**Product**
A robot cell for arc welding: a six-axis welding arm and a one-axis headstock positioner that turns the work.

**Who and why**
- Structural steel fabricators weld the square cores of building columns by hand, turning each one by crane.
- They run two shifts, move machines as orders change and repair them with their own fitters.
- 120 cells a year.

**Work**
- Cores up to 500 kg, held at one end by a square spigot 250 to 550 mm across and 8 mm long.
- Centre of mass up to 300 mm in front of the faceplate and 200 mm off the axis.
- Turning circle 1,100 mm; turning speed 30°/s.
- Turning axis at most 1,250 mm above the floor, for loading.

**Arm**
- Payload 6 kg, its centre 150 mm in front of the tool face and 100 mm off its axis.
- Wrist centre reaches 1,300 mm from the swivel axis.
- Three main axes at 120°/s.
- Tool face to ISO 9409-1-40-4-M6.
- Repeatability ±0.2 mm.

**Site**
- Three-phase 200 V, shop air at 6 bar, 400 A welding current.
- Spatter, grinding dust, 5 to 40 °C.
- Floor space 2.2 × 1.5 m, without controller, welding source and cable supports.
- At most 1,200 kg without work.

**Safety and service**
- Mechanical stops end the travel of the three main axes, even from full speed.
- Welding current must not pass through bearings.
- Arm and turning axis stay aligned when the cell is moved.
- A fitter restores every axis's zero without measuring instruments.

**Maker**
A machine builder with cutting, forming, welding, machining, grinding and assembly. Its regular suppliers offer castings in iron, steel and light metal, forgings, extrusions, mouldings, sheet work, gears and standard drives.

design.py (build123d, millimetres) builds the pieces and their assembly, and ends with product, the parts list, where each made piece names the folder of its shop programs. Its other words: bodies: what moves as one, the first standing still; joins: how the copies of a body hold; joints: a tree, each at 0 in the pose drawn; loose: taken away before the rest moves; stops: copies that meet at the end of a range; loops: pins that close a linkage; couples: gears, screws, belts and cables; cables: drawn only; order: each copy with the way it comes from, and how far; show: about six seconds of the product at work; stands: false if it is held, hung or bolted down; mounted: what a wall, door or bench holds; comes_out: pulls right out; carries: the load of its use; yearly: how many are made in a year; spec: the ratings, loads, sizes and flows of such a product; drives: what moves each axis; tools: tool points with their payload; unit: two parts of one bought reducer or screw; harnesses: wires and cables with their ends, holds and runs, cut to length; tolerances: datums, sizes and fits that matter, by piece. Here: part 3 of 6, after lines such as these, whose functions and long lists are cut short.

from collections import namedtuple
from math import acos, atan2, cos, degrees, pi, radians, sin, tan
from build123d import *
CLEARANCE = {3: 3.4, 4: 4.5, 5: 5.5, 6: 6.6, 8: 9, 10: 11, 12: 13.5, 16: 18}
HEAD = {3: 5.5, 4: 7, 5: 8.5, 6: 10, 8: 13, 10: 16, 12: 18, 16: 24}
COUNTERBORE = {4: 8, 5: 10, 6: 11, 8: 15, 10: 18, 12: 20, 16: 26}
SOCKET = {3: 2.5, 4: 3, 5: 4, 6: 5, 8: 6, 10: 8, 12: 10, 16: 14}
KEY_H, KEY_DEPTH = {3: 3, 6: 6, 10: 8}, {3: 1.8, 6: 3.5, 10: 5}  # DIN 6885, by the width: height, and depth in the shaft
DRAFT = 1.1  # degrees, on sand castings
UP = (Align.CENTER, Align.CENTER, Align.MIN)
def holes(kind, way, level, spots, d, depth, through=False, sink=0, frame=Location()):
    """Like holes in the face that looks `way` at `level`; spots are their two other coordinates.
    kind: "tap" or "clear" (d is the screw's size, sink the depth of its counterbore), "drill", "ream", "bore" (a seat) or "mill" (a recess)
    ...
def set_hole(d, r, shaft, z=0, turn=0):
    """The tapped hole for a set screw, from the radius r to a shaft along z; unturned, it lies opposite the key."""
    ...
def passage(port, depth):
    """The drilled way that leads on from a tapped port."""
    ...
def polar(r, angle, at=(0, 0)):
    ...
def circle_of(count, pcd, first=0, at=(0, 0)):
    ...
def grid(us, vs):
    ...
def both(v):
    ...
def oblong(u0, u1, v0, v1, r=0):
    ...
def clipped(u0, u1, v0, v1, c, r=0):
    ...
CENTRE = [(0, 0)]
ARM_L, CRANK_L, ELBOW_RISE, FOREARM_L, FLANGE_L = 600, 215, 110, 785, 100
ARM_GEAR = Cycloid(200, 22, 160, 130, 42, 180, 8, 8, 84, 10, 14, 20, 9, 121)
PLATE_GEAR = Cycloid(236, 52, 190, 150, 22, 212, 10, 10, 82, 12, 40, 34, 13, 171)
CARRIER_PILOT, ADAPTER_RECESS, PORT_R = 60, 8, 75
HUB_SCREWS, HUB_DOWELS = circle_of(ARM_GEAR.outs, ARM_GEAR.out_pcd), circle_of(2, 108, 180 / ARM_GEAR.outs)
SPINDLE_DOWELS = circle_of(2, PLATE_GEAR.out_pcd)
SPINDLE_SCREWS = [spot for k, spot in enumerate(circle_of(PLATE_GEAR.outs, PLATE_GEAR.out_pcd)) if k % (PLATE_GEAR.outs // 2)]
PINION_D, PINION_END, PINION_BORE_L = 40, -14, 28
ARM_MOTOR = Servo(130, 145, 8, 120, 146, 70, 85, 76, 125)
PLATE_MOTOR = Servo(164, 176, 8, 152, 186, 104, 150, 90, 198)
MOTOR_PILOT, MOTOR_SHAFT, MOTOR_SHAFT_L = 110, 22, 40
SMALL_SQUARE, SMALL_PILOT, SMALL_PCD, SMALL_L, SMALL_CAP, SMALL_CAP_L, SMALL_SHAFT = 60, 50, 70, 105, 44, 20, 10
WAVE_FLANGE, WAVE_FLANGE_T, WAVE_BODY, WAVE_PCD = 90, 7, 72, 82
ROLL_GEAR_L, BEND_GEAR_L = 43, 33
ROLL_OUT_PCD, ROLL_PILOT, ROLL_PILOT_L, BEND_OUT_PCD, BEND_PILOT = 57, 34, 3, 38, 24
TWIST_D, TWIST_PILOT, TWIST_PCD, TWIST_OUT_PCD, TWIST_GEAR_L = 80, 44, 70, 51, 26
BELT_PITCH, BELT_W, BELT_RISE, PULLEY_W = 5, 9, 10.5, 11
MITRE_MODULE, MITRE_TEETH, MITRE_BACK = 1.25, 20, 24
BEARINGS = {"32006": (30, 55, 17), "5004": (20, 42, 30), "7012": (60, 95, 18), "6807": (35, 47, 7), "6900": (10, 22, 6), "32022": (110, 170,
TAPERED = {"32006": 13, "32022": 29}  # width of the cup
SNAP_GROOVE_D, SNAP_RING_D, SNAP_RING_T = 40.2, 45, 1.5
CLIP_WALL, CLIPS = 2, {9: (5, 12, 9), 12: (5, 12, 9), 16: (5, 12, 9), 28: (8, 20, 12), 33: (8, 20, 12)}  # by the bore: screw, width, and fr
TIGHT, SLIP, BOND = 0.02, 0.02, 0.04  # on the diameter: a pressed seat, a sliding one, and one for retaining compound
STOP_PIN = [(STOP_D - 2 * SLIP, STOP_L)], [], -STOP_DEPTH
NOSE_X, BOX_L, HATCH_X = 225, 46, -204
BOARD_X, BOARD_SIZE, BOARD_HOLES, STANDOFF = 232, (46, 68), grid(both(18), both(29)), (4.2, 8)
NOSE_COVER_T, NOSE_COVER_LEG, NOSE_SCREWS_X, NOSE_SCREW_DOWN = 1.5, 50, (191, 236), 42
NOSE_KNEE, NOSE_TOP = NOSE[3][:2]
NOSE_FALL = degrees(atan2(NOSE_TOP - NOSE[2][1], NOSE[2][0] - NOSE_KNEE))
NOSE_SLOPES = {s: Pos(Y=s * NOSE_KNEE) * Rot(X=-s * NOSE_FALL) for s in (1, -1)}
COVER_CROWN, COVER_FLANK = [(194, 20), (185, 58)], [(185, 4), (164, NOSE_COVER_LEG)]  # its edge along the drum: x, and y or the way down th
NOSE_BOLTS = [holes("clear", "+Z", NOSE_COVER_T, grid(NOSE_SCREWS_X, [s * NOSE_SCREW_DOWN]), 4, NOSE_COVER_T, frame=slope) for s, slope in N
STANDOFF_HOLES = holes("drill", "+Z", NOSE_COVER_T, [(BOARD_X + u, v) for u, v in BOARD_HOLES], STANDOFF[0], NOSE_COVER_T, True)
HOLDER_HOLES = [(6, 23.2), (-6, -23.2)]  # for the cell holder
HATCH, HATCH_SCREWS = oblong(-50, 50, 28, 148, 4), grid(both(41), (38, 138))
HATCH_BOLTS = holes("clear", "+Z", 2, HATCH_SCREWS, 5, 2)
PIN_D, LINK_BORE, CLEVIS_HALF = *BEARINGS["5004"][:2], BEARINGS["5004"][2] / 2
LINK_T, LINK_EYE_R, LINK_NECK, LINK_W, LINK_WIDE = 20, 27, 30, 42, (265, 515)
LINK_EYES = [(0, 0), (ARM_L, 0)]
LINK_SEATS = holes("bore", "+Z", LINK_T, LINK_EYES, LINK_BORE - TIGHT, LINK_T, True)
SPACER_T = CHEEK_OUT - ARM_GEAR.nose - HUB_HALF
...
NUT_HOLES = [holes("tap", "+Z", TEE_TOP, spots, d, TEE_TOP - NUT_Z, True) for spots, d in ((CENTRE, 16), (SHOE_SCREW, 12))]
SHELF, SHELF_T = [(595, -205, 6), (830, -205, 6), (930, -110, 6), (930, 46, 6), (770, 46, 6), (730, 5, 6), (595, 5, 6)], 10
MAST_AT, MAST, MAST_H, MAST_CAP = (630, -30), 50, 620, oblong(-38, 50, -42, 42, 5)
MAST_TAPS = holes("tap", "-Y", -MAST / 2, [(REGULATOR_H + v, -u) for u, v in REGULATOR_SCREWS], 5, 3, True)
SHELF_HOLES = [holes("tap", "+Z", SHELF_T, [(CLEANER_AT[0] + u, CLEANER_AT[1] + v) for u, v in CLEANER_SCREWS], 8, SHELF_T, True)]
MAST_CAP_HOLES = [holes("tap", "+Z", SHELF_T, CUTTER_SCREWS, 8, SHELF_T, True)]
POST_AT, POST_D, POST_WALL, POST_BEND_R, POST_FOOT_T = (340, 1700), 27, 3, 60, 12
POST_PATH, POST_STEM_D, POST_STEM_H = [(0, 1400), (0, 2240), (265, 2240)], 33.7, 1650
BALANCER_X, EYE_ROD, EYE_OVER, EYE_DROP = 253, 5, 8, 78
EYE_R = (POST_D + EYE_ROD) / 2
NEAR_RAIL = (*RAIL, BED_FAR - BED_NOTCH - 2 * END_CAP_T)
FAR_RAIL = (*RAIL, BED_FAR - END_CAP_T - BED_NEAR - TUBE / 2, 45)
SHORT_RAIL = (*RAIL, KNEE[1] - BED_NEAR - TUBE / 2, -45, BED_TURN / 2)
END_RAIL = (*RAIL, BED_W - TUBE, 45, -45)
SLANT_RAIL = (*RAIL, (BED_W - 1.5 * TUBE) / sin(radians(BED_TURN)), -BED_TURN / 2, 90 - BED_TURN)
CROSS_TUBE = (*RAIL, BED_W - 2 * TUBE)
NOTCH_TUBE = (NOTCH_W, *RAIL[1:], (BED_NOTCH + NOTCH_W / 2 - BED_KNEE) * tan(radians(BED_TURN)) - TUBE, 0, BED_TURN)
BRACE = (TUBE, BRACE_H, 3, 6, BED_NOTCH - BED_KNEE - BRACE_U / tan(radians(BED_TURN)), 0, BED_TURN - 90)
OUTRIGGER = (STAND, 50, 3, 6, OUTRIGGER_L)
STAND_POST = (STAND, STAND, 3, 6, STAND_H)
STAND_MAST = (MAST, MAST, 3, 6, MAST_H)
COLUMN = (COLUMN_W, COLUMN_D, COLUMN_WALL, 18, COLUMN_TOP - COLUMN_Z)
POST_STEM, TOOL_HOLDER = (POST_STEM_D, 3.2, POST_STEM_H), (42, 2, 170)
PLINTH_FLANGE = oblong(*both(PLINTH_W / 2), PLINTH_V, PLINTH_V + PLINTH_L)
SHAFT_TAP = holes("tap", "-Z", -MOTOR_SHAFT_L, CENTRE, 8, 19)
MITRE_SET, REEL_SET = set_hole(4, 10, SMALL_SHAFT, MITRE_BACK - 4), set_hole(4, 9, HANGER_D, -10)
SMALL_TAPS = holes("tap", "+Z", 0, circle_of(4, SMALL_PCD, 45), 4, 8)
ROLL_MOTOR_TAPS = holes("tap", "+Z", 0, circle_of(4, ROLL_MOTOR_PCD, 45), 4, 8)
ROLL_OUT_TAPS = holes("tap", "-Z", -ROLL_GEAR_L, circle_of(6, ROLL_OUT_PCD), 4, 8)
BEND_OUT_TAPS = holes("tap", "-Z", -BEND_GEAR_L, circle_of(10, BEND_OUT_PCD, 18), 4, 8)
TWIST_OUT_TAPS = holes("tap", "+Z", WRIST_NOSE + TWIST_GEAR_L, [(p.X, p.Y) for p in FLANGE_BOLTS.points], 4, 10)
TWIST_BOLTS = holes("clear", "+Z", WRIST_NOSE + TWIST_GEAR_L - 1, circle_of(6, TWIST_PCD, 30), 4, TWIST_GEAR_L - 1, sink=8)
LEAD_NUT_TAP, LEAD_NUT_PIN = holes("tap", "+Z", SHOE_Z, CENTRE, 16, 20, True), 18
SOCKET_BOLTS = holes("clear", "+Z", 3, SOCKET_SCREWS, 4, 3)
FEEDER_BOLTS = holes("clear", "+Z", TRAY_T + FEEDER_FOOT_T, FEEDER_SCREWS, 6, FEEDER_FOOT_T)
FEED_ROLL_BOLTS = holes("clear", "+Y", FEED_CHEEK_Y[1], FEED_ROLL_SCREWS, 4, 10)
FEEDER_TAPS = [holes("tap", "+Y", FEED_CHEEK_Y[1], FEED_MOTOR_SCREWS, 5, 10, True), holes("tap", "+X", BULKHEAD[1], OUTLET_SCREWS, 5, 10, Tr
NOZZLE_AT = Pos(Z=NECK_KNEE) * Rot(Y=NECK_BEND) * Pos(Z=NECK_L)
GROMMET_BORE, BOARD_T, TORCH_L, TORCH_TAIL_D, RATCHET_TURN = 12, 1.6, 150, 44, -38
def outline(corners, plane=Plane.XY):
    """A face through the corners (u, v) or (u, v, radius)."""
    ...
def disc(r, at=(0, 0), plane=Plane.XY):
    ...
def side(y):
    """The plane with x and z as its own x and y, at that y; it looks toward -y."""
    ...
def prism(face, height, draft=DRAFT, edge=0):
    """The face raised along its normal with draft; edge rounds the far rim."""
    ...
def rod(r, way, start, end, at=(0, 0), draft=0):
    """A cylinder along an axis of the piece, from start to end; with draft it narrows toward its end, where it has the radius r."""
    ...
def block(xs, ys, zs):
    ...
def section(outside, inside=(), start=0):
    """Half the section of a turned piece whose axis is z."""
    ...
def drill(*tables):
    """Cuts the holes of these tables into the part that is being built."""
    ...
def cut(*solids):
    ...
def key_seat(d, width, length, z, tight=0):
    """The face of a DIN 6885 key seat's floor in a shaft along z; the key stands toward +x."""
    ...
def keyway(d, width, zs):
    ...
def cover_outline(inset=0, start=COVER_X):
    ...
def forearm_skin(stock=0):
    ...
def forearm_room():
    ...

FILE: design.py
def make_forearm():
    with BuildPart() as part:
        add(forearm_skin())
        cut(forearm_room())
        drill(*FORE_HOLES)
    return part.part


def cover_body(wall, below):
    """The side cover's outside, or with a wall its hollow; the rear end slopes down to the forearm's root."""
    with BuildPart() as part:
        corners = [(x, z, r[0] if r else 8 - wall) for x, z, *r in cover_outline(wall - below * tan(radians(2)), COVER_X - 10)]
        add(prism(outline(corners, Plane.XY.offset(-below)), COVER_H - wall + below, 2, 6 - wall))
        cut(Solid.extrude(outline([(300, -20), (COVER_X + wall - 1, -20), (COVER_X + wall, 9 - wall), (COVER_X + 76, 33 - wall), (300, 40)], side(80)), (0, -160, 0)))
    return part.part


def cover_skin(stock=0):
    return cover_body(0, stock)


def cover_room():
    with BuildPart() as part:
        add(cover_body(COVER_WALL, 6))
        cut(*[rod(5.5, "Z", -10, 30, spot) for spot in COVER_SCREWS])
    return part.part


def make_side_cover():
    with BuildPart() as part:
        add(cover_skin())
        cut(cover_room())
        drill(COVER_BOLTS)
    return part.part


def wrist_skin(stock=0):
    with BuildPart() as part:
        add(rod(WRIST_NOSE_R, "X", 0, WRIST_NOSE + stock))
        add(block(both(80), both(WRIST_HALF + stock), both(80)), mode=Mode.INTERSECT)
        add([rod(WRIST_R, "Y", 0, y, draft=DRAFT) for y in both(WRIST_HALF + stock)])
    return part.part


def make_wrist_body():
    with BuildPart() as part:
        add(wrist_skin())
        drill(*WRIST_HOLES)
    return part.part


# ---------------------------------------------------------------- turned pieces of the arm

def turned(steps, *tables):
    with BuildPart() as part:
        revolve(section(*steps), Axis.Z)
        drill(*tables)
    return part.part


def adapter_steps(gear):
    return [(gear.flange - 0.15, gear.adapter)], [(gear.pilot, ADAPTER_RECESS), (MOTOR_PILOT, gear.adapter - ADAPTER_RECESS)], gear.thick


def adapter_holes(gear, motor):
    top = gear.thick + gear.adapter
    return [holes("clear", "+Z", top, circle_of(12, gear.pcd, 15), gear.screw, gear.adapter, sink=gear.sink),
            holes("tap", "+Z", top, circle_of(4, motor.pcd, 45), motor.screw, gear.adapter - ADAPTER_RECESS, True)]


def adapter_ports(gear):
    """Two grease ports into the room between reducer and motor: beside an arm motor's flange, or in the rim under the positioner's."""
    top = gear.thick + gear.adapter
    if gear is ARM_GEAR:
        return [holes("tap", "+Z", top, [spot], 6, gear.adapter - ADAPTER_RECESS, True) for spot in circle_of(2, 2 * PORT_R, 5)]
    return [holes("tap", "+X", gear.flange / 2, [(0, top - 16)], 6, 10, frame=Rot(Z=a)) for a in (300, 180)]


def port_bores():
    return [passage(port, (PLATE_GEAR.flange - MOTOR_PILOT) / 2 + 1) for port in adapter_ports(PLATE_GEAR)]


def make_motor_adapter():
    return turned(adapter_steps(ARM_GEAR), *adapter_holes(ARM_GEAR, ARM_MOTOR), *adapter_ports(ARM_GEAR))


def spacer_grooves():
    return [o_ring_groove(SPACER_RING - 4, z) for z in (0, SPACER_T - 1.6)]


def make_output_spacer():
    with BuildPart() as part:
        revolve(section(*OUTPUT_SPACER), Axis.Z)
        revolve(spacer_grooves(), Axis.Z, mode=Mode.SUBTRACT)
        drill(*SPACER_HOLES)
    return part.part


def make_stop_pin():
    return turned(STOP_PIN)


def pin_hexagon():
    return outline([(*corner, 1) for corner in circle_of(6, PIN_HEX / cos(pi / 6))], Plane.XY.offset(PIN_COLLAR))


def make_link_pin():
    with BuildPart() as part:
        revolve(section(*LINK_PIN), Axis.Z)
        extrude(disc(PIN_HEX, plane=Plane.XY.offset(PIN_COLLAR)) - pin_hexagon(), PIN_HEX_H, mode=Mode.SUBTRACT)
    return part.part

def make_elbow_shaft():
    with BuildPart() as part:
        revolve(section(*ELBOW_SHAFT), Axis.Z)
        cut(*[block((x, 2 * x), both(20), (ELBOW_HEAD_Z + 2, ELBOW_HEAD_Z + 6)) for x in both(ELBOW_FLATS / 2)])  # spanner flats
        drill(ELBOW_SHAFT_TAP)
    return part.part


def make_elbow_washer():
    return turned(ELBOW_WASHER)


def make_elbow_spacer():
    return turned(ELBOW_SPACER)


def make_fork_bush():
    return turned(FORK_BUSH, PULLER_TAPS)


def make_elbow_cap():
    return turned(ELBOW_CAP, CAP_BOLTS)


def make_roll_shaft():
    with BuildPart() as part:
        revolve(section(*ROLL_SHAFT), Axis.Z)
        extrude(key_seat(ROLL_SEAT, *ROLL_KEY), 10, mode=Mode.SUBTRACT)
        drill(ROLL_BOLTS)
    return part.part


def make_roll_spacer():
    return turned(ROLL_SPACER, *SPACER_PORTS)


def make_roll_retainer():
    return turned(ROLL_RETAINER, RETAINER_BOLTS)


def make_nut_sleeve():
    return turned(NUT_SLEEVE)


def hub_outline():
    with BuildSketch(Plane.XY.offset(HUB_FLANGE_T)) as neck:
        Circle(HUB_NECK_R)
        Rectangle(EAR_TOP, 2 * EAR_HALF, align=(Align.MIN, Align.CENTER))
        fillet(neck.vertices().filter_by(lambda v: 0 < v.X < HUB_NECK_R), 4.2)
    return neck.sketch.face()


def make_roll_hub():
    with BuildPart() as part:
        revolve(section(*ROLL_HUB), Axis.Z)
        extrude(disc(40, plane=Plane.XY.offset(HUB_FLANGE_T)) - hub_outline(), HUB_L, mode=Mode.SUBTRACT)
        cut(keyway(ROLL_SEAT, ROLL_KEY[0], (0, HUB_L)))
        cut(block((0, 40), both(40), (HUB_SLIT_Z - HUB_SLIT / 2, HUB_SLIT_Z + HUB_SLIT / 2)), block((0, 40), both(HUB_SLIT / 2), (HUB_SLIT_Z, HUB_L)))
        drill(HUB_BOLTS, EAR_BOLTS, EAR_TAPS)
    return part.part


def make_guide_tube():
    return turned(GUIDE_TUBE)


def make_trunnion():
    return turned(TRUNNION, TRUNNION_BOLTS)


def make_wrist_retainer():
    return turned(WRIST_RETAINER, WAVE_BOLTS)


def make_cross_shaft():
    with BuildPart() as part:
        revolve(section(*CROSS_SHAFT), Axis.Z)
        for key in CROSS_KEYS:
            extrude(key_seat(SMALL_SHAFT, *key), 5, mode=Mode.SUBTRACT)
    return part.part


def make_mitre_spacer():
    return turned(MITRE_SPACER)


def make_tool_flange():
    return turned(TOOL_FLANGE, *FLANGE_HOLES, FLANGE_HOME)


# ---------------------------------------------------------------- plates and sheet covers of the arm

def plate(corners, thickness, *tables):
    with BuildPart() as part:
        extrude(outline(corners), thickness)
        drill(*tables)
    return part.part


def make_rear_link():
    (a, b), neck, wide = LINK_WIDE, LINK_NECK / 2, LINK_W / 2
    edge = [(0, neck, 0), (a - 8, neck, 6), (a, wide, 3), (b, wide, 3), (b + 8, neck, 6), (ARM_L, neck, 0)]
    with BuildPart() as part:
        extrude(outline(edge + [(x, -y, r) for x, y, r in edge[::-1]]), LINK_T)
        add([rod(LINK_EYE_R, "Z", 0, LINK_T, eye) for eye in LINK_EYES])
        drill(LINK_SEATS)
    return part.part


def make_hatch():
    return plate(HATCH, REAR_T, HATCH_BOLTS)


def make_lid():
    return plate(LID, LID_T, *LID_HOLES)


def make_motor_plate():
    with BuildPart() as part:
        extrude(outline([(-33, -46, 4), (38, -46, 4), (38, -27, 2), (33, -22, 2), (33, 22, 2), (38, 27, 2), (38, 46, 4), (-33, 46, 4)]), MOTOR_PLATE_T)
        cut(rod(SMALL_PILOT / 2 + 0.2, "Z", 0, MOTOR_PLATE_T))
        drill(SMALL_BOLTS)
        with BuildSketch(), Locations(*PLATE_SCREWS), Locations(((TIGHTEN - SLACKEN) / 2, 0)):
            SlotCenterToCenter(SLACKEN + TIGHTEN, CLEARANCE[4])  # the belt is tightened along these slots
        extrude(amount=MOTOR_PLATE_T, mode=Mode.SUBTRACT)
    return part.part


def make_rear_cover():
    turn = 90 - REAR_SLOPE
    tip = polar(REAR_LEG, -turn, (REAR_KNEE, 0))
    profile = [(REAR_FROM, 0), (REAR_KNEE, 0, REAR_T), tip, polar(REAR_T, 90 - turn, tip), (REAR_KNEE + REAR_T * tan(radians(turn / 2)), REAR_T, 2 * REAR_T), (REAR_FROM, REAR_T)]
    with BuildPart() as part:
        extrude(outline(profile, side(0)), REAR_HALF, both=True)
        drill(REAR_BOLTS)
    return part.part


def make_nose_cover():
    t, front, rear = NOSE_COVER_T, NOSE_X + BOX_L, COVER_FLANK[1][0]
    tip = polar(NOSE_COVER_LEG, -NOSE_FALL, (NOSE_KNEE, 0))
    half = [(NOSE_KNEE, 0, t), tip, polar(t, 90 - NOSE_FALL, tip), (NOSE_KNEE + t * tan(radians(NOSE_FALL / 2)), t, 2 * t)]
    notch = [*COVER_CROWN, (COVER_FLANK[0][0], NOSE_KNEE + 2), (rear, NOSE_KNEE + 2)]
    with BuildPart() as part:
        extrude(outline(half + [(-y, *rest) for y, *rest in half[::-1]], Plane.YZ.offset(rear)), front - rear)
        extrude(outline(notch + [(x, -y) for x, y in notch[::-1]]), 3 * t, both=True, mode=Mode.SUBTRACT)
        for s, slope in NOSE_SLOPES.items():
            extrude(outline([(x, s * v) for x, v in ((rear, 0), (COVER_FLANK[0][0], 0), *COVER_FLANK)], Plane(slope)), 3 * t, both=True, mode=Mode.SUBTRACT)
        drill(*NOSE_BOLTS, STANDOFF_HOLES)
    return part.part


def bell_outline():
    (low, high), (top, ear), sill = BELL_SILL, BELL_EAR, BELT_SLOT_HALF - 1
    edge = [(low, sill, 1), (high, sill, 1), (high, ear, 6.5), (top, ear, 4), (top, 28, 2), (ROLL_MOTOR_R + 3, 20, 6.5)]
    with BuildSketch() as sketch:
        Circle(ROLL_MOTOR_R)
        add(outline(edge + [(u, -v, r) for u, v, r in edge[::-1]]))
        fillet(sketch.vertices().filter_by(lambda p: abs(p.X - low) < 0.01 and abs(p.Y) < ROLL_MOTOR_R), 6.5)
    return sketch.sketch.face()


def bell_slots():
    """The belt is tightened along these."""
    r = CLEARANCE[4] / 2
    return [outline(oblong(u - SLACKEN - r, u + TIGHTEN + r, v - r, v + r, r)) for u, v in PLATE_SCREWS]


def make_motor_bell():
    with BuildPart() as part:
        extrude(bell_outline(), BELL_H)
        cut(rod(BELL_BORE_R, "Z", BELL_FLOOR, BELL_H), block((BELL_SILL[1] - 1, BELL_EAR[0]), both(BELT_SLOT_HALF), (BELL_FLOOR, BELL_H)))
        cut(block((-ROLL_MOTOR_R, 0), both(BELL_NOTCH_HALF), (BELL_NOTCH_FLOOR, BELL_H)))
        extrude(bell_slots(), BELL_FLOOR, mode=Mode.SUBTRACT)
        drill(BELL_PILOT, BELL_BOLTS)
        with Locations(*BELL_BOLTS.points):
            CounterSinkHole(CLEARANCE[4] / 2, BELL_SINK_D / 2, counter_sink_angle=90)
    return part.part


def make_neck_cover():
    start = Plane.XY.rotated((90 - NECK_COVER_ARC / 2, 0, 0))
    with BuildPart() as part:
        revolve(outline(oblong(NECK_COVER_X, NECK_COVER_X + NECK_COVER_L, NECK_R, NECK_R + NECK_COVER_T), start), Axis.X, NECK_COVER_ARC)
        drill(*NECK_BOLTS)
    return part.part


# ---------------------------------------------------------------- torch bracket and hanger

def make_torch_disc():
    return turned(TORCH_DISC, *TORCH_DISC_HOLES)


def make_torch_mount():
    with BuildPart() as part:
        extrude(outline(MOUNT), MOUNT_T)
        cut(block(both(MOUNT_HALF), (MOUNT_STEP, MOUNT[2][1]), (0, MOUNT_T - UPRIGHT_T)))
        add(rod(SPIGOT / 2, "Z", -SPIGOT_L, 0))
        drill(MOUNT_BOLTS, UPRIGHT_BOLTS, MOUNT_DOWEL)
    return part.part


def make_torch_foot():
    with BuildPart() as part:
        with BuildSketch():
            with Locations((0, TORCH_FOOT_Z)):
                Circle(TORCH_FOOT_R)
            with Locations((0, TORCH_FOOT_TOP)):
                Rectangle(2 * TORCH_FOOT_R, TORCH_FOOT_R, align=(Align.CENTER, Align.MIN), mode=Mode.SUBTRACT)
        extrude(amount=TORCH_FOOT_T)
        drill(TORCH_FOOT_TAPS)
    return part.part


def make_torch_arm():
    root, (low, high), (lip, end) = TORCH_FOOT_X + TORCH_FOOT_T, TORCH_ARM_Z, TORCH_LIP
    head = [(-24, -TORCH_SEAT_T, 20), (end, -TORCH_SEAT_T, 3), (end, TORCH_LIP_H, 1), (lip, TORCH_LIP_H, 1), (lip, 0, 5.5), (-24, 0, 2), (-38, -6, 8)]
    head = [(*tuple((TORCH_SLOPE * Pos(u, v)).position)[:2], r) for u, v, r in head]
    return plate([(root, high), (root, low), *head], TORCH_ARM_T, TORCH_ARM_BOLTS, TORCH_STOP)


def make_torch_cheek():
    return plate(TORCH_CHEEK, TORCH_CHEEK_T)


def make_torch_stub():
    with BuildPart() as part:
        Cylinder(TORCH_STUB_D / 2, TORCH_STUB_L, align=UP)
    return part.part


def make_torch_clamp():
    with BuildPart() as part:
        extrude(outline(CLAMP), CLAMP_L / 2, both=True)
        cut(block(both(CLAMP_SLIT / 2), (0, CLAMP_TOP), both(CLAMP_L)))
        drill(*CLAMP_HOLES)
    return part.part


def make_feeder_tray():
    t, w, top = TRAY_T, TRAY_HALF, TRAY_SIDE[1][1]
    outer = [(w, top), (w, 0, 2 * t), (-w, 0, 2 * t), (-w, top)]
    with BuildPart() as part:
        extrude(outline(outer + [(t - w, top), (t - w, t, t), (w - t, t, t), (w - t, top)], Plane.YZ.offset(TRAY_REAR)), TRAY_FRONT - TRAY_REAR)
        extrude(outline([(TRAY_REAR, 0), (TRAY_FRONT, 0), *TRAY_SIDE], side(0)), w, both=True, mode=Mode.INTERSECT)
        drill(TRAY_BOLTS)
    return part.part


def make_bundle_bracket():
    return plate(BRACKET, BRACKET_T, *BRACKET_HOLES)


def make_hanger_foot():
    return plate(oblong(-14, 14, -25, 25, 4), HANGER_FOOT_H, *HANGER_HOLES)


def bent(path, radius, d, wall=0):
    """Rod or tube along the corners (x, z) of path, which starts upward."""
    with BuildPart() as part:
        with BuildLine(Plane.XZ):
            FilletPolyline(*path, radius=radius)
        with BuildSketch(Plane((path[0][0], 0, path[0][1]))):
            Circle(d / 2)
            if wall:
                Circle(d / 2 - wall, mode=Mode.SUBTRACT)
        sweep()
    return part.part


def make_hanger_rod():
    return bent(HANGER_ROD, HANGER_BEND_R, HANGER_D)


def make_hanger_peg():
    with BuildPart() as part:
        Cylinder(HANGER_D / 2 - 1, PEG_L, align=UP)
    return part.part


# ---------------------------------------------------------------- plinth, bed and stands

def sawn(w, h, wall, r, length, start=0, end=0):
    """Box tube along x, with the mitres of its two ends in degrees."""
    a, b = w * tan(radians(start)), w * tan(radians(end))
    with BuildPart() as part:
        with BuildSketch(Plane.YZ.offset(-2 * w)):
            RectangleRounded(w, h, r)
            RectangleRounded(w - 2 * wall, h - 2 * wall, r - wall, mode=Mode.SUBTRACT)
        extrude(amount=length + 4 * w)
        extrude(outline([(-a, -w), (length - b, -w), (length + b, w), (a, w)]), h, both=True, mode=Mode.INTERSECT)
    return part.part


def pipe(d, wall, length):
    with BuildPart() as part:
        Cylinder(d / 2, length, align=UP)
        Cylinder(d / 2 - wall, length, align=UP, mode=Mode.SUBTRACT)
    return part.part


def flange_bolts(beam):
    """The holes by which the bed's feet are screwed to the near (0) or the far (1) beam."""
    spots = [(Pos(u, v) * Rot(Z=turn) * Pos(*HOLD_DOWN)).position for u, v, turn in BED_FEET if bool(turn) == bool(beam)]
    return holes("clear", "+Z", PLINTH_T, [(p.X - PLINTH_U[beam], p.Y) for p in spots], 16, PLINTH_T)


def make_near_flange():
    return plate(PLINTH_FLANGE, PLINTH_T, flange_bolts(0))


def make_far_flange():
    return plate(PLINTH_FLANGE, PLINTH_T, flange_bolts(1))


def make_plinth_sole():
    return plate(PLINTH_FLANGE, PLINTH_T, holes("clear", "+Z", PLINTH_T, grid(both(65), (-490, 550, 1300)), 16, PLINTH_T))  # for floor anchors


def make_plinth_web():
    return plate(oblong(PLINTH_V, PLINTH_V + PLINTH_L, PLINTH_T, PLINTH_H - PLINTH_T), PLINTH_WEB, PLINTH_STUD)


def make_plinth_rib():
    return plate(oblong(PLINTH_WEB / 2, PLINTH_W / 2 - 4, PLINTH_T, PLINTH_H - PLINTH_T), PLINTH_WEB)


def make_plinth_tie():
    hand_hole = holes("mill", "+Z", PLINTH_WEB, [(sum(PLINTH_U) / 2, PLINTH_H / 2)], HAND_HOLE_D, PLINTH_WEB, True)
    return plate(oblong(PLINTH_U[0] + PLINTH_WEB / 2, PLINTH_U[1] - PLINTH_WEB / 2, PLINTH_T, PLINTH_H - PLINTH_T), PLINTH_WEB, hand_hole)


def make_plinth_stay():
    web, edge, top = PLINTH_WEB / 2, PLINTH_W / 2, PLINTH_H - PLINTH_T
    return plate([(web, PLINTH_T), (edge + 1, PLINTH_T), (edge + 1, 0), (edge + 330, 0), (edge + 330, 15), (edge, top), (web, top)], PLINTH_T)


def make_near_rail():
    return sawn(*NEAR_RAIL)


def make_far_rail():
    return sawn(*FAR_RAIL)


def make_short_rail():
    return sawn(*SHORT_RAIL)


def make_end_rail():
    return sawn(*END_RAIL)


def make_slant_rail():
    return sawn(*SLANT_RAIL)


def make_cross_tube():
    return sawn(*CROSS_TUBE)


def make_notch_tube():
    return sawn(*NOTCH_TUBE)


def make_brace():
    return sawn(*BRACE)


def make_end_cap():
    return plate(oblong(*both(TUBE / 2 - 1), *both(TUBE / 2 - 1), TUBE_R), END_CAP_T)


def make_tread():
    return plate(TREAD, TREAD_T)


def make_seat_pad():
    return plate(oblong(-15, 15, -40, 40, 2), LUG_T)


def make_bed_foot():
    return plate(oblong(-55, 55, -66, 66, 3), BED_FOOT_T, *BED_FOOT_HOLES)


def make_lifting_lug():
    return plate(LUG, LUG_T, holes("drill", "+Z", LUG_T, [LUG_EYE], 36, LUG_T, True))


def make_robot_pad():
    with BuildPart() as part:
        extrude(outline(ROBOT_PAD), ROBOT_PAD_T)
        cut(rod(170, "Z", 0, ROBOT_PAD_T))
        drill(*ROBOT_PAD_HOLES)
    return part.part


def make_column_pad():
    return plate(COLUMN_PAD, COLUMN_PAD_T, *COLUMN_PAD_HOLES)


def make_outrigger():
    return sawn(*OUTRIGGER)


def make_stand_post():
    return sawn(*STAND_POST)


def make_stand_shelf():
    return plate(SHELF, SHELF_T, *SHELF_HOLES)


def make_stand_mast():
    with BuildPart() as part:
        add(sawn(*STAND_MAST))
        drill(MAST_TAPS)
    return part.part


def make_mast_cap():
    return plate(MAST_CAP, SHELF_T, *MAST_CAP_HOLES)


def make_post_foot():
    return plate(oblong(-110, 110, -110, 110, 10), POST_FOOT_T, holes("clear", "+Z", POST_FOOT_T, grid(both(85), both(85)), 12, POST_FOOT_T),
                 holes("drill", "+Z", POST_FOOT_T, CENTRE, POST_STEM_D + 0.2, POST_FOOT_T, True))


def make_post_stem():
    return pipe(*POST_STEM)


def make_post_arm():
    return bent(POST_PATH, POST_BEND_R, POST_D, POST_WALL)


def make_post_eye():
    """A hairpin, with the arm's axis along its y and its bow toward +z."""
    with BuildPart() as part:
        with BuildLine(Plane.XZ):
            Line((-EYE_R, -EYE_OVER), (-EYE_R, EYE_DROP))
            ThreePointArc((-EYE_R, EYE_DROP), (0, EYE_DROP + EYE_R), (EYE_R, EYE_DROP))
            Line((EYE_R, EYE_DROP), (EYE_R, -EYE_OVER))
        with BuildSketch(Plane((-EYE_R, 0, -EYE_OVER))):
            Circle(EYE_ROD / 2)
        sweep()
    return part.part


# ---------------------------------------------------------------- positioner

def make_column():
    with BuildPart() as part:
        add(sawn(*COLUMN))
        drill(*COLUMN_SEATS, *COLUMN_HOLES)
    return part.part


def make_column_foot():
    return plate(COLUMN_FOOT, COLUMN_FOOT_T, COLUMN_BOLTS)


def make_column_cap():
    return plate(oblong(COLUMN_X - 6, COLUMN_BACK + 14, *both(COLUMN_W / 2 + 6), 4), COLUMN_CAP_T, *COLUMN_CAP_HOLES)


def make_column_lid():
    return plate(oblong(COLUMN_X - 2, COLUMN_BACK + 2, *both(COLUMN_W / 2 + 2), 4), COLUMN_LID_T, holes("clear", "+Z", COLUMN_LID_T, COLUMN_EYES, 12, COLUMN_LID_T))


def make_tool_holder():
    return pipe(*TOOL_HOLDER)


def make_spindle_housing():
    return turned(SPINDLE_HOUSING, HOUSING_BOLTS, *HOUSING_PORTS)


def make_spindle():
    with BuildPart() as part:
        revolve(section(*SPINDLE), Axis.Z)
        cut(block(both(100), both(SCREW_SLOT[0] / 2), (0, SCREW_SLOT[1])).rotate(Axis.Z, 45))  # the lead screw passes here
        drill(*SPINDLE_HOLES, NOSE_DOWELS)
    return part.part


def make_earth_ring():
    return turned(EARTH_RING, *RING_SETS)

def make_brush_pad():
    return plate(BRUSH_PAD, BRUSH_PAD_T, BRUSH_PAD_BOLTS)


def make_positioner_adapter():
    return turned(adapter_steps(PLATE_GEAR), *adapter_holes(PLATE_GEAR, PLATE_MOTOR), *port_bores(), *adapter_ports(PLATE_GEAR))


def faceplate_blank(stock=0):
    """With stock: as it is cut out, before the guide slots are milled."""
    with BuildPart() as part:
        extrude(outline(clipped(*both(PLATE_HALF), *both(PLATE_HALF), PLATE_CORNER)), -PLATE_T)
        with BuildSketch():
            Circle(PLATE_BORE / 2)
            for (width, inner, outer), first, left in ((CROSS_SLOT, 0, 0), (GUIDE_SLOT, 45, stock)):
                with PolarLocations((inner + outer) / 2, 4, first):
                    SlotOverall(outer - inner - 2 * left, width - 2 * left)
        extrude(amount=-PLATE_T, mode=Mode.SUBTRACT)
    return part.part


def make_faceplate():
    with BuildPart() as part:
        add(faceplate_blank())
        drill(*PLATE_HOLES)
        with Locations(*SPARE_TAPS.points):
            CounterSinkHole(SPARE_TAPS.d / 2, SPARE_SINK_D / 2, counter_sink_angle=90)
    return part.part


def make_centre_disc():
    with BuildPart() as part:
        with BuildSketch():
            Circle(DISC_D / 2)
            Circle(21, mode=Mode.SUBTRACT)
            with PolarLocations(DISC_D / 2, 4, 45):
                RectangleRounded(36, GUIDE_SLOT[0], 6, mode=Mode.SUBTRACT)
        extrude(amount=DISC_T)
        drill(DISC_BOLTS)
    return part.part


def heel_outline():
    return outline(oblong(JAW_SPLIT, JAW_OUT, *both(HEEL_HALF), 1))


def tongue_outline():
    return outline(oblong(TONGUE_END, JAW_OUT - 2, *both(TONGUE_HALF), TONGUE_HALF))


def make_fixed_jaw_base():
    with BuildPart() as part:
        extrude(heel_outline(), JAW_H)
        extrude(tongue_outline(), -TONGUE_H)
        drill(*JAW_BASE_HOLES)
    return part.part


def make_jaw_base():
    with BuildPart() as part:
        add(make_fixed_jaw_base())
        drill(*SLIDING_JAW_HOLES)
    return part.part


def top_jaw_outline():
    return outline(oblong(JAW_NOSE, JAW_SPLIT, *both(JAW_HALF), 1))


def vee_outline():
    """Flanks at right angles, which run into a round notch for the screw."""
    flank = [(JAW_NOSE - 20, VEE_HALF + 20, 6.5), (JAW_NOSE + VEE_HALF - NOTCH_R, NOTCH_R, 2), (SHOE_SCREW[0][0] + NOTCH_R, NOTCH_R, NOTCH_R)]
    return outline(flank + [(x, -y, r) for x, y, r in flank[::-1]], Plane.XY.offset(VEE_FLOOR))


def make_top_jaw():
    with BuildPart() as part:
        extrude(top_jaw_outline(), JAW_H)
        extrude(vee_outline(), JAW_H, mode=Mode.SUBTRACT)
        drill(*TOP_JAW_HOLES, JAW_STUD)
    return part.part


def make_jaw_wiper():
    return plate(WIPER, WIPER_T, WIPER_BOLTS)


def shoe_tongue(half=TONGUE_HALF):
    return [(SHOE_IN, -half, half), (SHOE_HALF, -half, 2), (SHOE_HALF, half, 2), (SHOE_IN, half, half)]


def tee_block(back, shoulder, top, tables):
    with BuildPart() as part:
        extrude(outline(oblong(SHOE_IN, SHOE_HALF, *both(SHOE_HALF), 3), Plane.XY.offset(back)), shoulder - back)
        extrude(outline(shoe_tongue(), Plane.XY.offset(shoulder)), top - shoulder)
        drill(*tables)
    return part.part


def make_jaw_shoe():
    return tee_block(*SHOE, SHOE_HOLES)


def make_jaw_shim():
    return plate(shoe_tongue(15), SHIM_T, *[holes("clear", "+Z", SHIM_T, spots, d, SHIM_T) for spots, d in ((CENTRE, 16), (JAW_PIN, 10), (SHOE_SCREW, 12))])


def make_backing_nut():
    return tee_block(*BACKING_NUT, NUT_HOLES)


def make_screw_block():
    with BuildPart() as part:
        extrude(outline([(-BLOCK_HALF, -PLATE_T), (-BLOCK_HALF, BLOCK_Z + 12), (12 - BLOCK_HALF, BLOCK_Z), (BLOCK_HALF - 12, BLOCK_Z), (BLOCK_HALF, BLOCK_Z + 12), (BLOCK_HALF, -PLATE_T)],
                        Plane.YZ.offset(BLOCK_R)), BLOCK_L)
        drill(*BLOCK_HOLES)
    return part.part


# ---------------------------------------------------------------- bought drives
# A cycloidal reducer seats on z = 0 with its output below and its motor above. A motor's flange is on z = 0, the shaft of a main motor below, that of a small one above.

def case_bolts(gear):
    return holes("clear", "-Z", 0, circle_of(12, gear.pcd, 15), gear.screw, gear.thick)


def carrier_bolts(gear):
    top = gear.thick + 4
    return holes("clear", "+Z", top, HUB_SCREWS if gear is ARM_GEAR else SPINDLE_SCREWS, gear.out_screw, top + gear.nose, sink=top - gear.seat)


def pinion_bolt(gear):
    length = gear.thick + gear.adapter - MOTOR_SHAFT_L - PINION_END
    return holes("clear", "-Z", PINION_END, CENTRE, 8, length, sink=length - 8)


def o_ring_groove(pilot, z):
    """The section of a face groove from z upward, which squeezes a 2 mm cord by a fifth."""
    return outline(oblong(pilot / 2 + 1.6, pilot / 2 + 4.4, z, z + 1.6), Plane.XZ)


def make_cycloid_case(gear, sealed=False):
    with BuildPart() as part:
        revolve(section([(gear.pilot - 0.06, gear.nose - 4), (gear.flange, gear.thick), (gear.pilot - 0.06, 6)], [(gear.carrier + 0.2, gear.nose + gear.thick + 2)], 4 - gear.nose), Axis.Z)
        revolve(o_ring_groove(gear.pilot, gear.thick - 1.6), Axis.Z, mode=Mode.SUBTRACT)  # O-ring groove
        cut(*[rod(4, "Z", 14 * sealed - gear.nose, gear.thick + 7, spot) for spot in circle_of(6, gear.carrier + 2)])  # grease passes between the balls and the ring's pins
        drill(case_bolts(gear))
    return part.part


def make_cycloid_carrier(gear, dowel_depth, *tables):
    top = gear.thick + 4
    room = holes("mill", "+Z", top, CENTRE, PINION_D + 0.2, top - PINION_END + 2)
    dowels = holes("ream", "-Z", -gear.nose, HUB_DOWELS if gear is ARM_GEAR else SPINDLE_DOWELS, gear.out_screw + 2 * SLIP, dowel_depth + 1)
    return turned(([(CARRIER_PILOT - 2 * SLIP, 4), (gear.carrier, gear.nose + top)], [], -gear.nose - 4), room, dowels, *tables)


def make_cycloid_pinion(gear):
    """The input gear comes loose with the reducer, and is keyed and screwed to the motor's shaft."""
    floor = gear.thick + gear.adapter - MOTOR_SHAFT_L
    bore = floor, floor + PINION_BORE_L
    with BuildPart() as part:
        revolve(section([(PINION_D, bore[1] - PINION_END)], start=PINION_END), Axis.Z)
        cut(rod((MOTOR_SHAFT + SLIP) / 2, "Z", *bore), keyway(MOTOR_SHAFT, 6, bore))
        drill(pinion_bolt(gear))
    return part.part


def motor_bolts(motor):
    return holes("clear", "+Z", 12, circle_of(4, motor.pcd, 45), motor.screw, 12)


def motor_sockets(motor):
    """The mouths of the power and the encoder socket; both look toward -x."""
    if motor is PLATE_MOTOR:
        return (-128, 0, 62), (-96, 0, 132)
    return (-48, 13, motor.cap_l - 20), (-48, -15, motor.cap_l - 20)


def make_servo_case(motor):
    core, tip, cap = motor.core / 2, motor.fins / 2, motor.cap / 2
    rear = core - 8 if motor is PLATE_MOTOR else cap + 4
    with BuildPart() as part:
        revolve(outline([(0, -5), (MOTOR_PILOT / 2, -5), (MOTOR_PILOT / 2, 0), (core, 0), (core, motor.body - 2), (rear, motor.cone - 5),
                         (cap + 2, motor.cone - 5), (cap + 2, motor.cone + 2), (cap, motor.cone + 2), (cap, motor.cap_l, 4), (0, motor.cap_l)], Plane.XZ), Axis.Z)
        extrude(outline(clipped(*both(motor.square / 2), *both(motor.square / 2), 14)), 12)
        revolve(o_ring_groove(MOTOR_PILOT, 0), Axis.Z, mode=Mode.SUBTRACT)
        if motor is ARM_MOTOR:  # a ribbed frame, a finned end shield, and a cap with its screws and socket block
            edge = [(cap, motor.body - 16), (tip - 4, motor.body - 16), (tip - 4, motor.body, 5), (rear + 9, motor.cone, 3), (cap, motor.cone)]
            extrude(outline(clipped(*both(tip - 4), *both(tip - 4), 36, 4), Plane.XY.offset(motor.body - 22)), 7)
            add([rod(5, "Z", 12, motor.body - 20, (core - 1, v)).rotate(Axis.Z, 90 * q) + block((core - 10, core - 1), (v - 4, v + 4), (12, motor.body - 20)).rotate(Axis.Z, 90 * q)
                 for q in range(4) for v in both(30)])
            add([block((-cap - 6, -20), (-25, 25), (motor.cap_l - 33, motor.cap_l - 7)), *[rod(2.5, "Z", motor.cap_l - 2, motor.cap_l + 1, spot) for spot in circle_of(4, motor.cap - 14, 45)]])
        elif motor is PLATE_MOTOR:  # fins in three steps, and a flat pad on top
            edge = [(cap - 2, 12), (tip, 12), (tip, motor.body - 9, 3), (tip - 12, motor.body - 9), (tip - 12, motor.cone, 3), (cap + 10, motor.cone), (cap + 10, motor.cap_l - 6, 3), (cap - 2, motor.cap_l - 6)]
            add([rod(tip - 3, "Z", motor.body - 14, motor.body - 9), rod(tip - 15, "Z", motor.cone - 8, motor.cone - 3)])
            add([block((core - 8, tip), both(26), (12, motor.body - 22)), block((tip, tip + 4), both(30), (12, motor.body - 18))])
        if motor.fins:
            fin = Solid.extrude(outline(edge, side(1.5)), (0, -3, 0))
            add([fin.rotate(Axis.Z, 90 * q + 10 * k) for q in range(4) for k in range(-3, 4)])
        for (x, y, z), d in zip(motor_sockets(motor), (26, 18) if motor is PLATE_MOTOR else (20, 15)):
            add(rod(d / 2, "X", -20, x, (y, z)))
        if motor is PLATE_MOTOR:
            add(block((-114, -60), both(24), (38, 86)))
        cut(rod(MOTOR_SHAFT / 2 + 0.05, "Z", -5, motor.cap_l - 14), rod(core - 24, "Z", 12, motor.body - 14), rod(cap + 4, "Z", motor.body - 12, motor.body + 4), rod(cap - 6, "Z", motor.cap_l - 30, motor.cap_l - 6))
        cut(*[rod(COUNTERBORE[motor.screw] / 2, "Z", 12, motor.body, spot) for spot in circle_of(4, motor.pcd, 45)])
        drill(motor_bolts(motor))
    return part.part


def make_servo_rotor(motor):
    with BuildPart() as part:
        revolve(section([(MOTOR_SHAFT, MOTOR_SHAFT_L + 12.2), (motor.core - 49, motor.body - 26.4), (MOTOR_SHAFT, motor.cap_l - motor.body)], start=-MOTOR_SHAFT_L), Axis.Z)
        extrude(key_seat(MOTOR_SHAFT, 6, 24, -26), 6)
        drill(SHAFT_TAP)
    return part.part


def make_servo_brake(motor):
    return turned(([(motor.cap + 8, 16)], [(MOTOR_SHAFT + 0.4, 16)], motor.body - 12))


def make_servo_encoder(motor):
    return turned(([(motor.cap - 12, 24)], [(MOTOR_SHAFT + 0.4, 18)], motor.cap_l - 30))


def small_motor_room():
    """For shaft, rotor, brake and encoder."""
    return rod(SMALL_SHAFT / 2 + 0.05, "Z", -96, 5), rod(15, "Z", -56, -10), rod(24, "Z", -80, -62), rod(18, "Z", -102, -88)


def make_wrist_motor_case():
    with BuildPart() as part:
        extrude(outline(clipped(*both(SMALL_SQUARE / 2), *both(SMALL_SQUARE / 2), 3)), SMALL_CAP_L - SMALL_L)
        extrude(outline(oblong(*both(SMALL_CAP / 2), *both(SMALL_CAP / 2), 5)), -SMALL_L)
        add(rod(SMALL_PILOT / 2, "Z", 0, MOTOR_PLATE_T))
        cut(*small_motor_room())
        drill(SMALL_TAPS)
    return part.part


def make_roll_motor_case():
    """Round, with a flat on its cap for the sockets."""
    (back, front), body = ROLL_STATOR, SMALL_L - SMALL_CAP_L
    steps = [(2 * ROLL_CAP_R, SMALL_CAP_L), (2 * ROLL_MOTOR_R, body + back), (2 * ROLL_CAP_R, front - back), (2 * ROLL_MOTOR_R, -front), (ROLL_MOTOR_PILOT, MOTOR_PLATE_T)]
    with BuildPart() as part:
        revolve(section(steps, start=-SMALL_L), Axis.Z)
        cut(block((SMALL_CAP / 2, ROLL_MOTOR_R), both(ROLL_CAP_R), (-SMALL_L, -body)))
        cut(*small_motor_room())
        drill(ROLL_MOTOR_TAPS)
    return part.part


def make_roll_motor_stator():
    d, (back, front) = 2 * ROLL_MOTOR_R, ROLL_STATOR
    return turned(([(d, 4), (d - 2, 1.5), (d, front - back - 11), (d - 2, 1.5), (d, 4)], [(2 * ROLL_CAP_R, front - back)], back))


def make_wrist_motor_rotor():
    with BuildPart() as part:
        revolve(section([(SMALL_SHAFT, 39.2), (29, 45.6), (SMALL_SHAFT, 26.2)], start=-95), Axis.Z)
        extrude(key_seat(SMALL_SHAFT, 3, 8, BELT_RISE), 3)
    return part.part


def make_wrist_motor_brake():
    return turned(([(48, 18)], [(SMALL_SHAFT + 0.4, 18)], -80))


def make_wrist_motor_encoder():
    return turned(([(36, 14)], [(SMALL_SHAFT + 0.4, 14)], -102))


def make_wave_case(length):
    """The fixed ring of a strain wave unit: its flange ends on z = 0, its output is below."""
    return turned(([(WAVE_BODY, length - WAVE_FLANGE_T - 1), (WAVE_FLANGE, WAVE_FLANGE_T)], [(66.2, length - 1)], 1 - length), WAVE_BOLTS)


def make_roll_output():
    return turned(([(ROLL_PILOT, ROLL_PILOT_L), (66, ROLL_GEAR_L - 1)], [(21, 6), (30.2, ROLL_GEAR_L - 4)], -ROLL_GEAR_L - ROLL_PILOT_L), ROLL_OUT_TAPS)


def make_roll_input():
    with BuildPart() as part:
        revolve(section([(30, ROLL_GEAR_L + 12)], [(21, ROLL_GEAR_L + 12)], 4 - ROLL_GEAR_L), Axis.Z)
        extrude(key_seat(30, 3, 8, BELT_RISE), 3)
    return part.part


def make_bend_output():
    return turned(([(BEND_PILOT, 3), (66, BEND_GEAR_L - 1)], [(12, 16), (30.2, BEND_GEAR_L - 14)], -BEND_GEAR_L - 3), BEND_OUT_TAPS)


def make_bend_input():
    with BuildPart() as part:
        revolve(section([(30, 19), (14, 5), (SMALL_SHAFT, PULLEY_W)], start=-19), Axis.Z)
        extrude(key_seat(SMALL_SHAFT, 3, 8, BELT_RISE), 3)
    return part.part


def make_twist_case():
    """The twist unit lies along z, with the wrist's centre at the origin."""
    return turned(([(TWIST_PILOT, 32), (TWIST_D, TWIST_GEAR_L - 1)], [(20.2, 36), (60.2, TWIST_GEAR_L - 5)], WRIST_NOSE - 32), TWIST_BOLTS)


def make_twist_output():
    return turned(([(60, TWIST_GEAR_L - 4.2), (25, 4)], [(20.2, 10)], WRIST_NOSE + 4.2), TWIST_OUT_TAPS)


def make_twist_input():
    with BuildPart() as part:
        revolve(section([(SMALL_SHAFT, MITRE_BACK - 11), (20, 51)], start=11), Axis.Z)
        extrude(key_seat(SMALL_SHAFT, *CROSS_KEYS[0]), 3)
    return part.part


def make_mitre_gear():
    """Straight bevel teeth at 45 degrees; the cone's apex is the origin."""
    m, cone = MITRE_MODULE, MITRE_MODULE * MITRE_TEETH / 2 * 2 ** 0.5
    small, root = 1 - 5 / cone, -1.3 * m
    involute = lambda r: tan(a := acos(min(1, cone * cos(radians(20)) / r))) - a
    flank = [(h, (cone + h) * ((pi * m / 4 - 0.05) / cone + involute(cone) - involute(cone + h))) for h in (root - 0.3, -0.8 * m, -0.4 * m, 0, 0.5 * m, m)]
    spot = lambda h, w, f: Vector((cone + h) / 2 ** 0.5, w, (cone - h) / 2 ** 0.5) * f
    tooth = Solid.make_loft([Wire.make_polygon([spot(h, w, f) for h, w in flank] + [spot(h, -w, f) for h, w in flank[::-1]]) for f in (small, 1)], ruled=True)
    toe, heel = spot(root, 0, small - 0.01), spot(root, 0, 1.01)
    with BuildPart() as part:
        revolve(outline([(0, toe.Z), (toe.X, toe.Z), (heel.X, heel.Z), (10, heel.Z + 2), (10, MITRE_BACK), (0, MITRE_BACK)], Plane.XZ), Axis.Z)
        add([tooth.rotate(Axis.Z, 360 * k / MITRE_TEETH) for k in range(MITRE_TEETH)])
        cut(rod((SMALL_SHAFT + SLIP) / 2, "Z", 0, MITRE_BACK), keyway(SMALL_SHAFT, 3, (0, MITRE_BACK)))
        drill(MITRE_SET)
    return part.part


def pulley_radius(teeth):
    return teeth * BELT_PITCH / (2 * pi) - 0.57


def pulley_set(teeth, bore):
    return set_hole(4, pulley_radius(teeth) - 1, bore)


def make_pulley(teeth, bore):
    r = pulley_radius(teeth)
    with BuildPart() as part:
        with BuildSketch():
            Circle(r)
            with PolarLocations(r - 0.55, teeth):
                Circle(1.65, mode=Mode.SUBTRACT)
        extrude(amount=PULLEY_W / 2, both=True)
        add([rod(r + 2.5, "Z", z, z * 0.87) for z in both(PULLEY_W / 2)])
        cut(rod((bore + SLIP) / 2, "Z", *both(PULLEY_W)), keyway(bore, 3, both(PULLEY_W)))
        drill(pulley_set(teeth, bore))
    return part.part


def make_belt(teeth, span):
    r, turn = pulley_radius(teeth), 360 / teeth
    wrapped = [turn * k for k in range(-(teeth // 4), teeth // 4 + 1)]
    first = BELT_PITCH * (teeth // 4 + 1 - teeth / 4)
    straight = [first + BELT_PITCH * k for k in range(round((span - 2 * first) / BELT_PITCH) + 1)]
    with BuildPart() as part:
        with BuildSketch():
            with Locations((span / 2, 0)):
                SlotCenterToCenter(span, 2 * r + 3.4)
                SlotCenterToCenter(span, 2 * r, mode=Mode.SUBTRACT)
            with Locations(*[polar(r - 0.5, 180 + a) for a in wrapped], *[polar(r - 0.5, a, (span, 0)) for a in wrapped], *grid(straight, both(r - 0.5))):
                Circle(1.45)
        extrude(amount=BELT_W / 2, both=True)
    return part.part


def make_lead_screw():
    end = BLOCK_R + BLOCK_L + 5
    with BuildPart() as part:
        add([rod(SCREW_D / 2, "X", *both(THREAD_END)), rod(JOURNAL_D / 2 - SLIP, "X", *both(end)), block((end, end + 18), both(SCREW_SQUARE / 2), both(SCREW_SQUARE / 2))])
    return part.part


def make_lead_nut():
    with BuildPart() as part:
        extrude(outline(oblong(*both(SHOE_HALF), -22, 22, 2), Plane.XY.offset(SHOE_Z)), -57)
        cut(rod(SCREW_D / 2 + 0.05, "X", *both(SHOE_HALF), (0, SCREW_Z)))
        drill(LEAD_NUT_TAP, holes("ream", "+Z", SHOE_Z, JAW_PIN, 10, LEAD_NUT_PIN))
    return part.part


# ---------------------------------------------------------------- bearings, seals and fasteners

def make_tapered_ring(code, outer):
    """The cup, or the cone with its rollers."""
    (bore, d, width), cup = BEARINGS[code], TAPERED[code]
    race = lambda z: (bore + 0.3 * (d - bore)) / 2 + z * tan(radians(14))
    corners = [(race(0) + 0.05, 0), (d / 2, 0), (d / 2, cup), (race(cup) + 0.05, cup)] if outer else [(bore / 2, 0), (race(0), 0), (race(width), width), (bore / 2, width)]
    with BuildPart() as part:
        revolve(outline(corners, Plane.XZ), Axis.Z)
    return part.part


def make_bearing_ring(code, outer):
    bore, d, width = BEARINGS[code]
    if code in TAPERED:
        return make_tapered_ring(code, outer)
    between = bore + 0.32 * (d - bore)
    return pipe(d, (d - between) / 2 - 0.05, width) if outer else pipe(between, (between - bore) / 2, width)


def make_grooved_ring():
    """The outer ring of the link's roller bearing, with a snap ring groove on each side of the eye."""
    with BuildPart() as part:
        add(make_bearing_ring("5004", outer=True))
        add(rod(LINK_BORE, "Z", 0.5, 2 * CLEVIS_HALF - 0.5), mode=Mode.INTERSECT)
        for z in (CLEVIS_HALF - LINK_T / 2 - SNAP_RING_T - 0.1, CLEVIS_HALF + LINK_T / 2):
            revolve(outline(oblong(SNAP_GROOVE_D / 2, LINK_BORE, z, z + SNAP_RING_T + 0.1), Plane.XZ), Axis.Z, mode=Mode.SUBTRACT)
    return part.part


def make_snap_ring():
    with BuildPart() as part:
        revolve(outline(oblong(SNAP_GROOVE_D / 2, SNAP_RING_D / 2, 0, SNAP_RING_T), Plane.XZ), Axis.Z, 350)
    return part.part


def make_ring(bore, d, width):
    return turned(([(d, width)], [(bore, width)], 0))


def make_lock_nut(bore, d, width):
    with BuildPart() as part:
        revolve(section([(d, width)], [(bore, width)]), Axis.Z)
        with PolarLocations(d / 2, 4):
            Box(6, 8, 3 * width, mode=Mode.SUBTRACT)
    return part.part


def make_o_ring(bore, cord):
    with BuildPart() as part:
        Torus((bore + cord) / 2, cord / 2)
    return part.part


def make_flanged_bush():
    d, length = SCREW_BUSH
    return turned(([(d + 0.05, length - BUSH_FLANGE_T), (THRUST_D, BUSH_FLANGE_T)], [(JOURNAL_D + 0.04, length)], BUSH_FLANGE_T - length))


def make_screw(standard, d, length):
    head = {"ISO4762": d, "ISO7380": 0.55 * d, "ISO4017": 0.625 * d}[standard]
    with BuildPart() as part:
        add(rod(d / 2, "Z", -length, 0))
        if standard == "ISO4017":
            extrude(outline(circle_of(6, HEAD[d] / cos(pi / 6))), head)
        else:
            rim = [(HEAD[d] / 2, 0), (HEAD[d] / 2, 0.9 * d), (HEAD[d] / 2 - 0.1 * d, d)] if standard == "ISO4762" else [(0.95 * d, 0), (0.95 * d, 0.1 * d), (0.75 * d, 0.38 * d), (0.42 * d, head)]
            revolve(outline([(0, 0), *rim, (0, head)], Plane.XZ), Axis.Z)
            socket = SOCKET[d] * (1 if standard == "ISO4762" else 0.8)
            extrude(outline(circle_of(6, socket / cos(pi / 6)), Plane.XY.offset(head)), -0.55 * head, mode=Mode.SUBTRACT)
    return part.part


def make_set_screw(d, length):
    with BuildPart() as part:
        revolve(section([(d, length)], start=-length), Axis.Z)
        extrude(outline(circle_of(6, d / 2 / cos(pi / 6))), -0.4 * length, mode=Mode.SUBTRACT)
    return part.part


def make_countersunk_screw(d, length):
    with BuildPart() as part:
        revolve(outline([(0, -length), (d / 2, -length), (d / 2, -0.62 * d), (1.12 * d, 0), (0, 0)], Plane.XZ), Axis.Z)
        extrude(outline(circle_of(6, 0.8 * SOCKET[d] / cos(pi / 6))), -0.36 * d, mode=Mode.SUBTRACT)
    return part.part


def make_nut(d, height, collar=0):
    with BuildPart() as part:
        extrude(outline(circle_of(6, HEAD[d] / cos(pi / 6))), height)
        add(rod(0.47 * HEAD[d], "Z", 0, height + collar))
        cut(rod(d / 2, "Z", 0, height + collar))
    return part.part


def make_lock_washer():
    with BuildPart() as part:
        add(pipe(11, 2.3, LOCK_WASHER_T))
        with PolarLocations(5.5, 8):
            Box(2.4, 1.6, 2, mode=Mode.SUBTRACT)
    return part.part


def make_dowel(d, length):
    return turned(([(d, length)], [], 0))


def make_diamond_pin(d, shank, head, tail=0):
    """The head bears on two lands along y, and is free along x."""
    land, r = d / 10, d / 2
    steps = [(d - 0.04, tail), (d + 0.01, shank), (d - 2.4, 1), (d - 0.01, head - 1)]  # tail e7, shank m6, undercut, head g6
    with BuildPart() as part:
        revolve(section([row for row in steps if row[1]]), Axis.Z)
        for s in (1, -1):
            relief = [(s * land, -r), (s * d, -r), (s * d, r), (s * land, r), (s * (r - 1), 0)]
            extrude(outline(relief, Plane.XY.offset(tail + shank)), head, dir=(0, 0, 1), mode=Mode.SUBTRACT)
    return part.part


def make_key(d, width, length):
    with BuildPart() as part:
        extrude(key_seat(d, width, length, 0, TIGHT), KEY_H[width])
    return part.part


def make_eye_bolt():
    with BuildPart() as part:
        add([rod(6, "Z", -20, 0), rod(14, "Z", 0, 9, draft=6)])
        with Locations((0, 0, 27)):
            Torus(20, 5.5, rotation=(90, 0, 0))
    return part.part


def make_buffer(foot, tip, height, stud, length):
    with BuildPart() as part:
        revolve(outline([(0, -length), (stud / 2, -length), (stud / 2, 0), (foot / 2, 0), (tip / 2, height, 3), (0, height)], Plane.XZ), Axis.Z)
    return part.part


def make_grease_nipple():
    with BuildPart() as part:
        revolve(outline([(0, -7), (3, -7), (3, 0), (2, 7), (3.2, 9), (2, 11), (0, 11)], Plane.XZ), Axis.Z)
        extrude(outline(circle_of(6, 8)), 3)
    return part.part


def make_clip(d):
    """A P-clip whose screw is at the origin; the cable runs along y."""
    r, (size, width, reach) = d / 2 + CLIP_WALL, CLIPS[d]
    with BuildPart() as part:
        add([rod(r, "Y", *both(width / 2), (reach + d / 2, r)), block((0.2 - size, reach + d / 2), both(width / 2), (0, CLIP_WALL))])
        cut(rod(d / 2 - 0.01, "Y", *both(width), (reach + d / 2, r)), rod(CLEARANCE[size] / 2, "Z", 0, CLIP_WALL))
    return part.part


def make_grommet():
    return turned(([(26, 2), (22, 8), (26, 2)], [(GROMMET_BORE, 12)], -10))


def make_panel_socket(*keyways):
    """Only a plug with its keys at these angles goes in."""
    with BuildPart() as part:
        extrude(outline(oblong(-26, 26, -26, 26, 5)), 3)
        add(rod(19.5, "Z", -7, 22))
        cut(*[block((17.5, 20), both(2), (6, 22)).rotate(Axis.Z, a) for a in keyways])
        drill(SOCKET_BOLTS)
    return part.part


def make_battery_board():
    return plate(oblong(*both(BOARD_SIZE[0] / 2), *both(BOARD_SIZE[1] / 2)), BOARD_T, *[holes("drill", "+Z", BOARD_T, spots, d, BOARD_T, True) for spots, d in ((BOARD_HOLES, 3.2), (HOLDER_HOLES, 2.64))])


# ---------------------------------------------------------------- bought welding gear

def make_torch_body():
    with BuildPart() as part:
        revolve(section([(TORCH_TAIL_D, 70), (48, 6), (TORCH_TAIL_D, 10), (54, 14), (48, 6), (54, 24), (TORCH_SHANK, 42)], start=-TORCH_L), Axis.Z)
        cut(rod(8, "Z", 4, 22))
        drill(holes("drill", "+Z", -CLAMP_L / 2, [polar(TORCH_KEY_R, TORCH_KEY_TURN + 90)], 6 + SLIP, 7))
    return part.part


def boot_section(length, sag, r, grow=0):
    straight = min(length, TORCH_L)
    bend = Pos(Y=-BOOT_BEND_R) * Rot(Z=degrees((length - straight) / BOOT_BEND_R)) * Pos(Y=BOOT_BEND_R)
    return Face(Wire.make_circle(r + grow, Plane.YZ)).moved(Pos(-straight, 0, -sag) * Rot(X=BOOT_DROOP) * bend)


def make_torch_boot():
    """The leather creases at each section."""
    with BuildPart() as part:
        loft([boot_section(*row) for row in BOOT], ruled=True)
        for length, *rest in [BOOT[k] for k in BOOT_TIES]:
            extrude(boot_section(length + 5, *rest, 2.5), 3, both=True)
        loft([boot_section(*row, -BOOT_T) for row in BOOT[3:]], ruled=True, mode=Mode.SUBTRACT)
        cut(rod(TORCH_TAIL_D / 2, "X", -BOOT[0][0], -BOOT[3][0]))
    return part.part


def make_swan_neck():
    with BuildPart() as part:
        add(bent([(0, 22), (0, NECK_KNEE), polar(NECK_L, 90 - NECK_BEND, (0, NECK_KNEE))], 70, 22))
        add([rod(8, "Z", 6, 22), rod(8, "Z", -1, 14).moved(NOZZLE_AT)])
    return part.part


def make_nozzle():
    """Gas nozzle with the contact tip and the wire's end in it."""
    with BuildPart() as part:
        revolve(outline([(8, 0), (14, 0), (14, 18), (12.5, 20), (12.5, 58), (9.5, 76), (8, 76), (10, 56), (10, 30), (4, 30), (4, 78), (2.5, 86), (0.7, 86), (0.7, 107), (0, 107), (0, 16), (8, 16)], Plane.XZ), Axis.Z)
    return part.part


def hexagon(flats, xs, at):
    """A hexagon along x."""
    return Solid.extrude(outline(circle_of(6, flats / cos(pi / 6), at=at), Plane.YZ.offset(xs[0])), (xs[1] - xs[0], 0, 0))

def make_wire_feeder():
    """The feed head's frame: insulating foot, bulkhead, the cheek that carries the rolls, and the current block."""
    (back, front), (inner, outer), deck = BULKHEAD, FEED_CHEEK_Y, TRAY_T + FEEDER_FOOT_T
    with BuildPart() as part:
        extrude(outline(oblong(-196, -36, -44, 44, 4), Plane.XY.offset(TRAY_T)), FEEDER_FOOT_T)
        extrude(outline([(-44, deck), (40, deck), (40, 158, 8), (-44, 158, 8)], Plane.YZ.offset(back)), front - back)
        extrude(outline([(back, deck), (back, PRESSURE_ARM_Z[0]), (-180, PRESSURE_ARM_Z[0], 10), (-180, 84, 10), (-150, deck)], side(outer)), outer - inner)
        add(block((-150, -110), (-12, inner), (deck, 62)))
        add(hexagon(24, (CURRENT_INLET[0], -150), CURRENT_INLET[1:]))
        add(hexagon(15, (LEAD_INLET[0], back), LEAD_INLET[1:]))
        cut(*[rod(6, "X", back, front, spot) for spot in FEEDER_COUPLINGS])
        drill(FEEDER_BOLTS, FEED_ROLL_BOLTS, *FEEDER_TAPS)
    return part.part
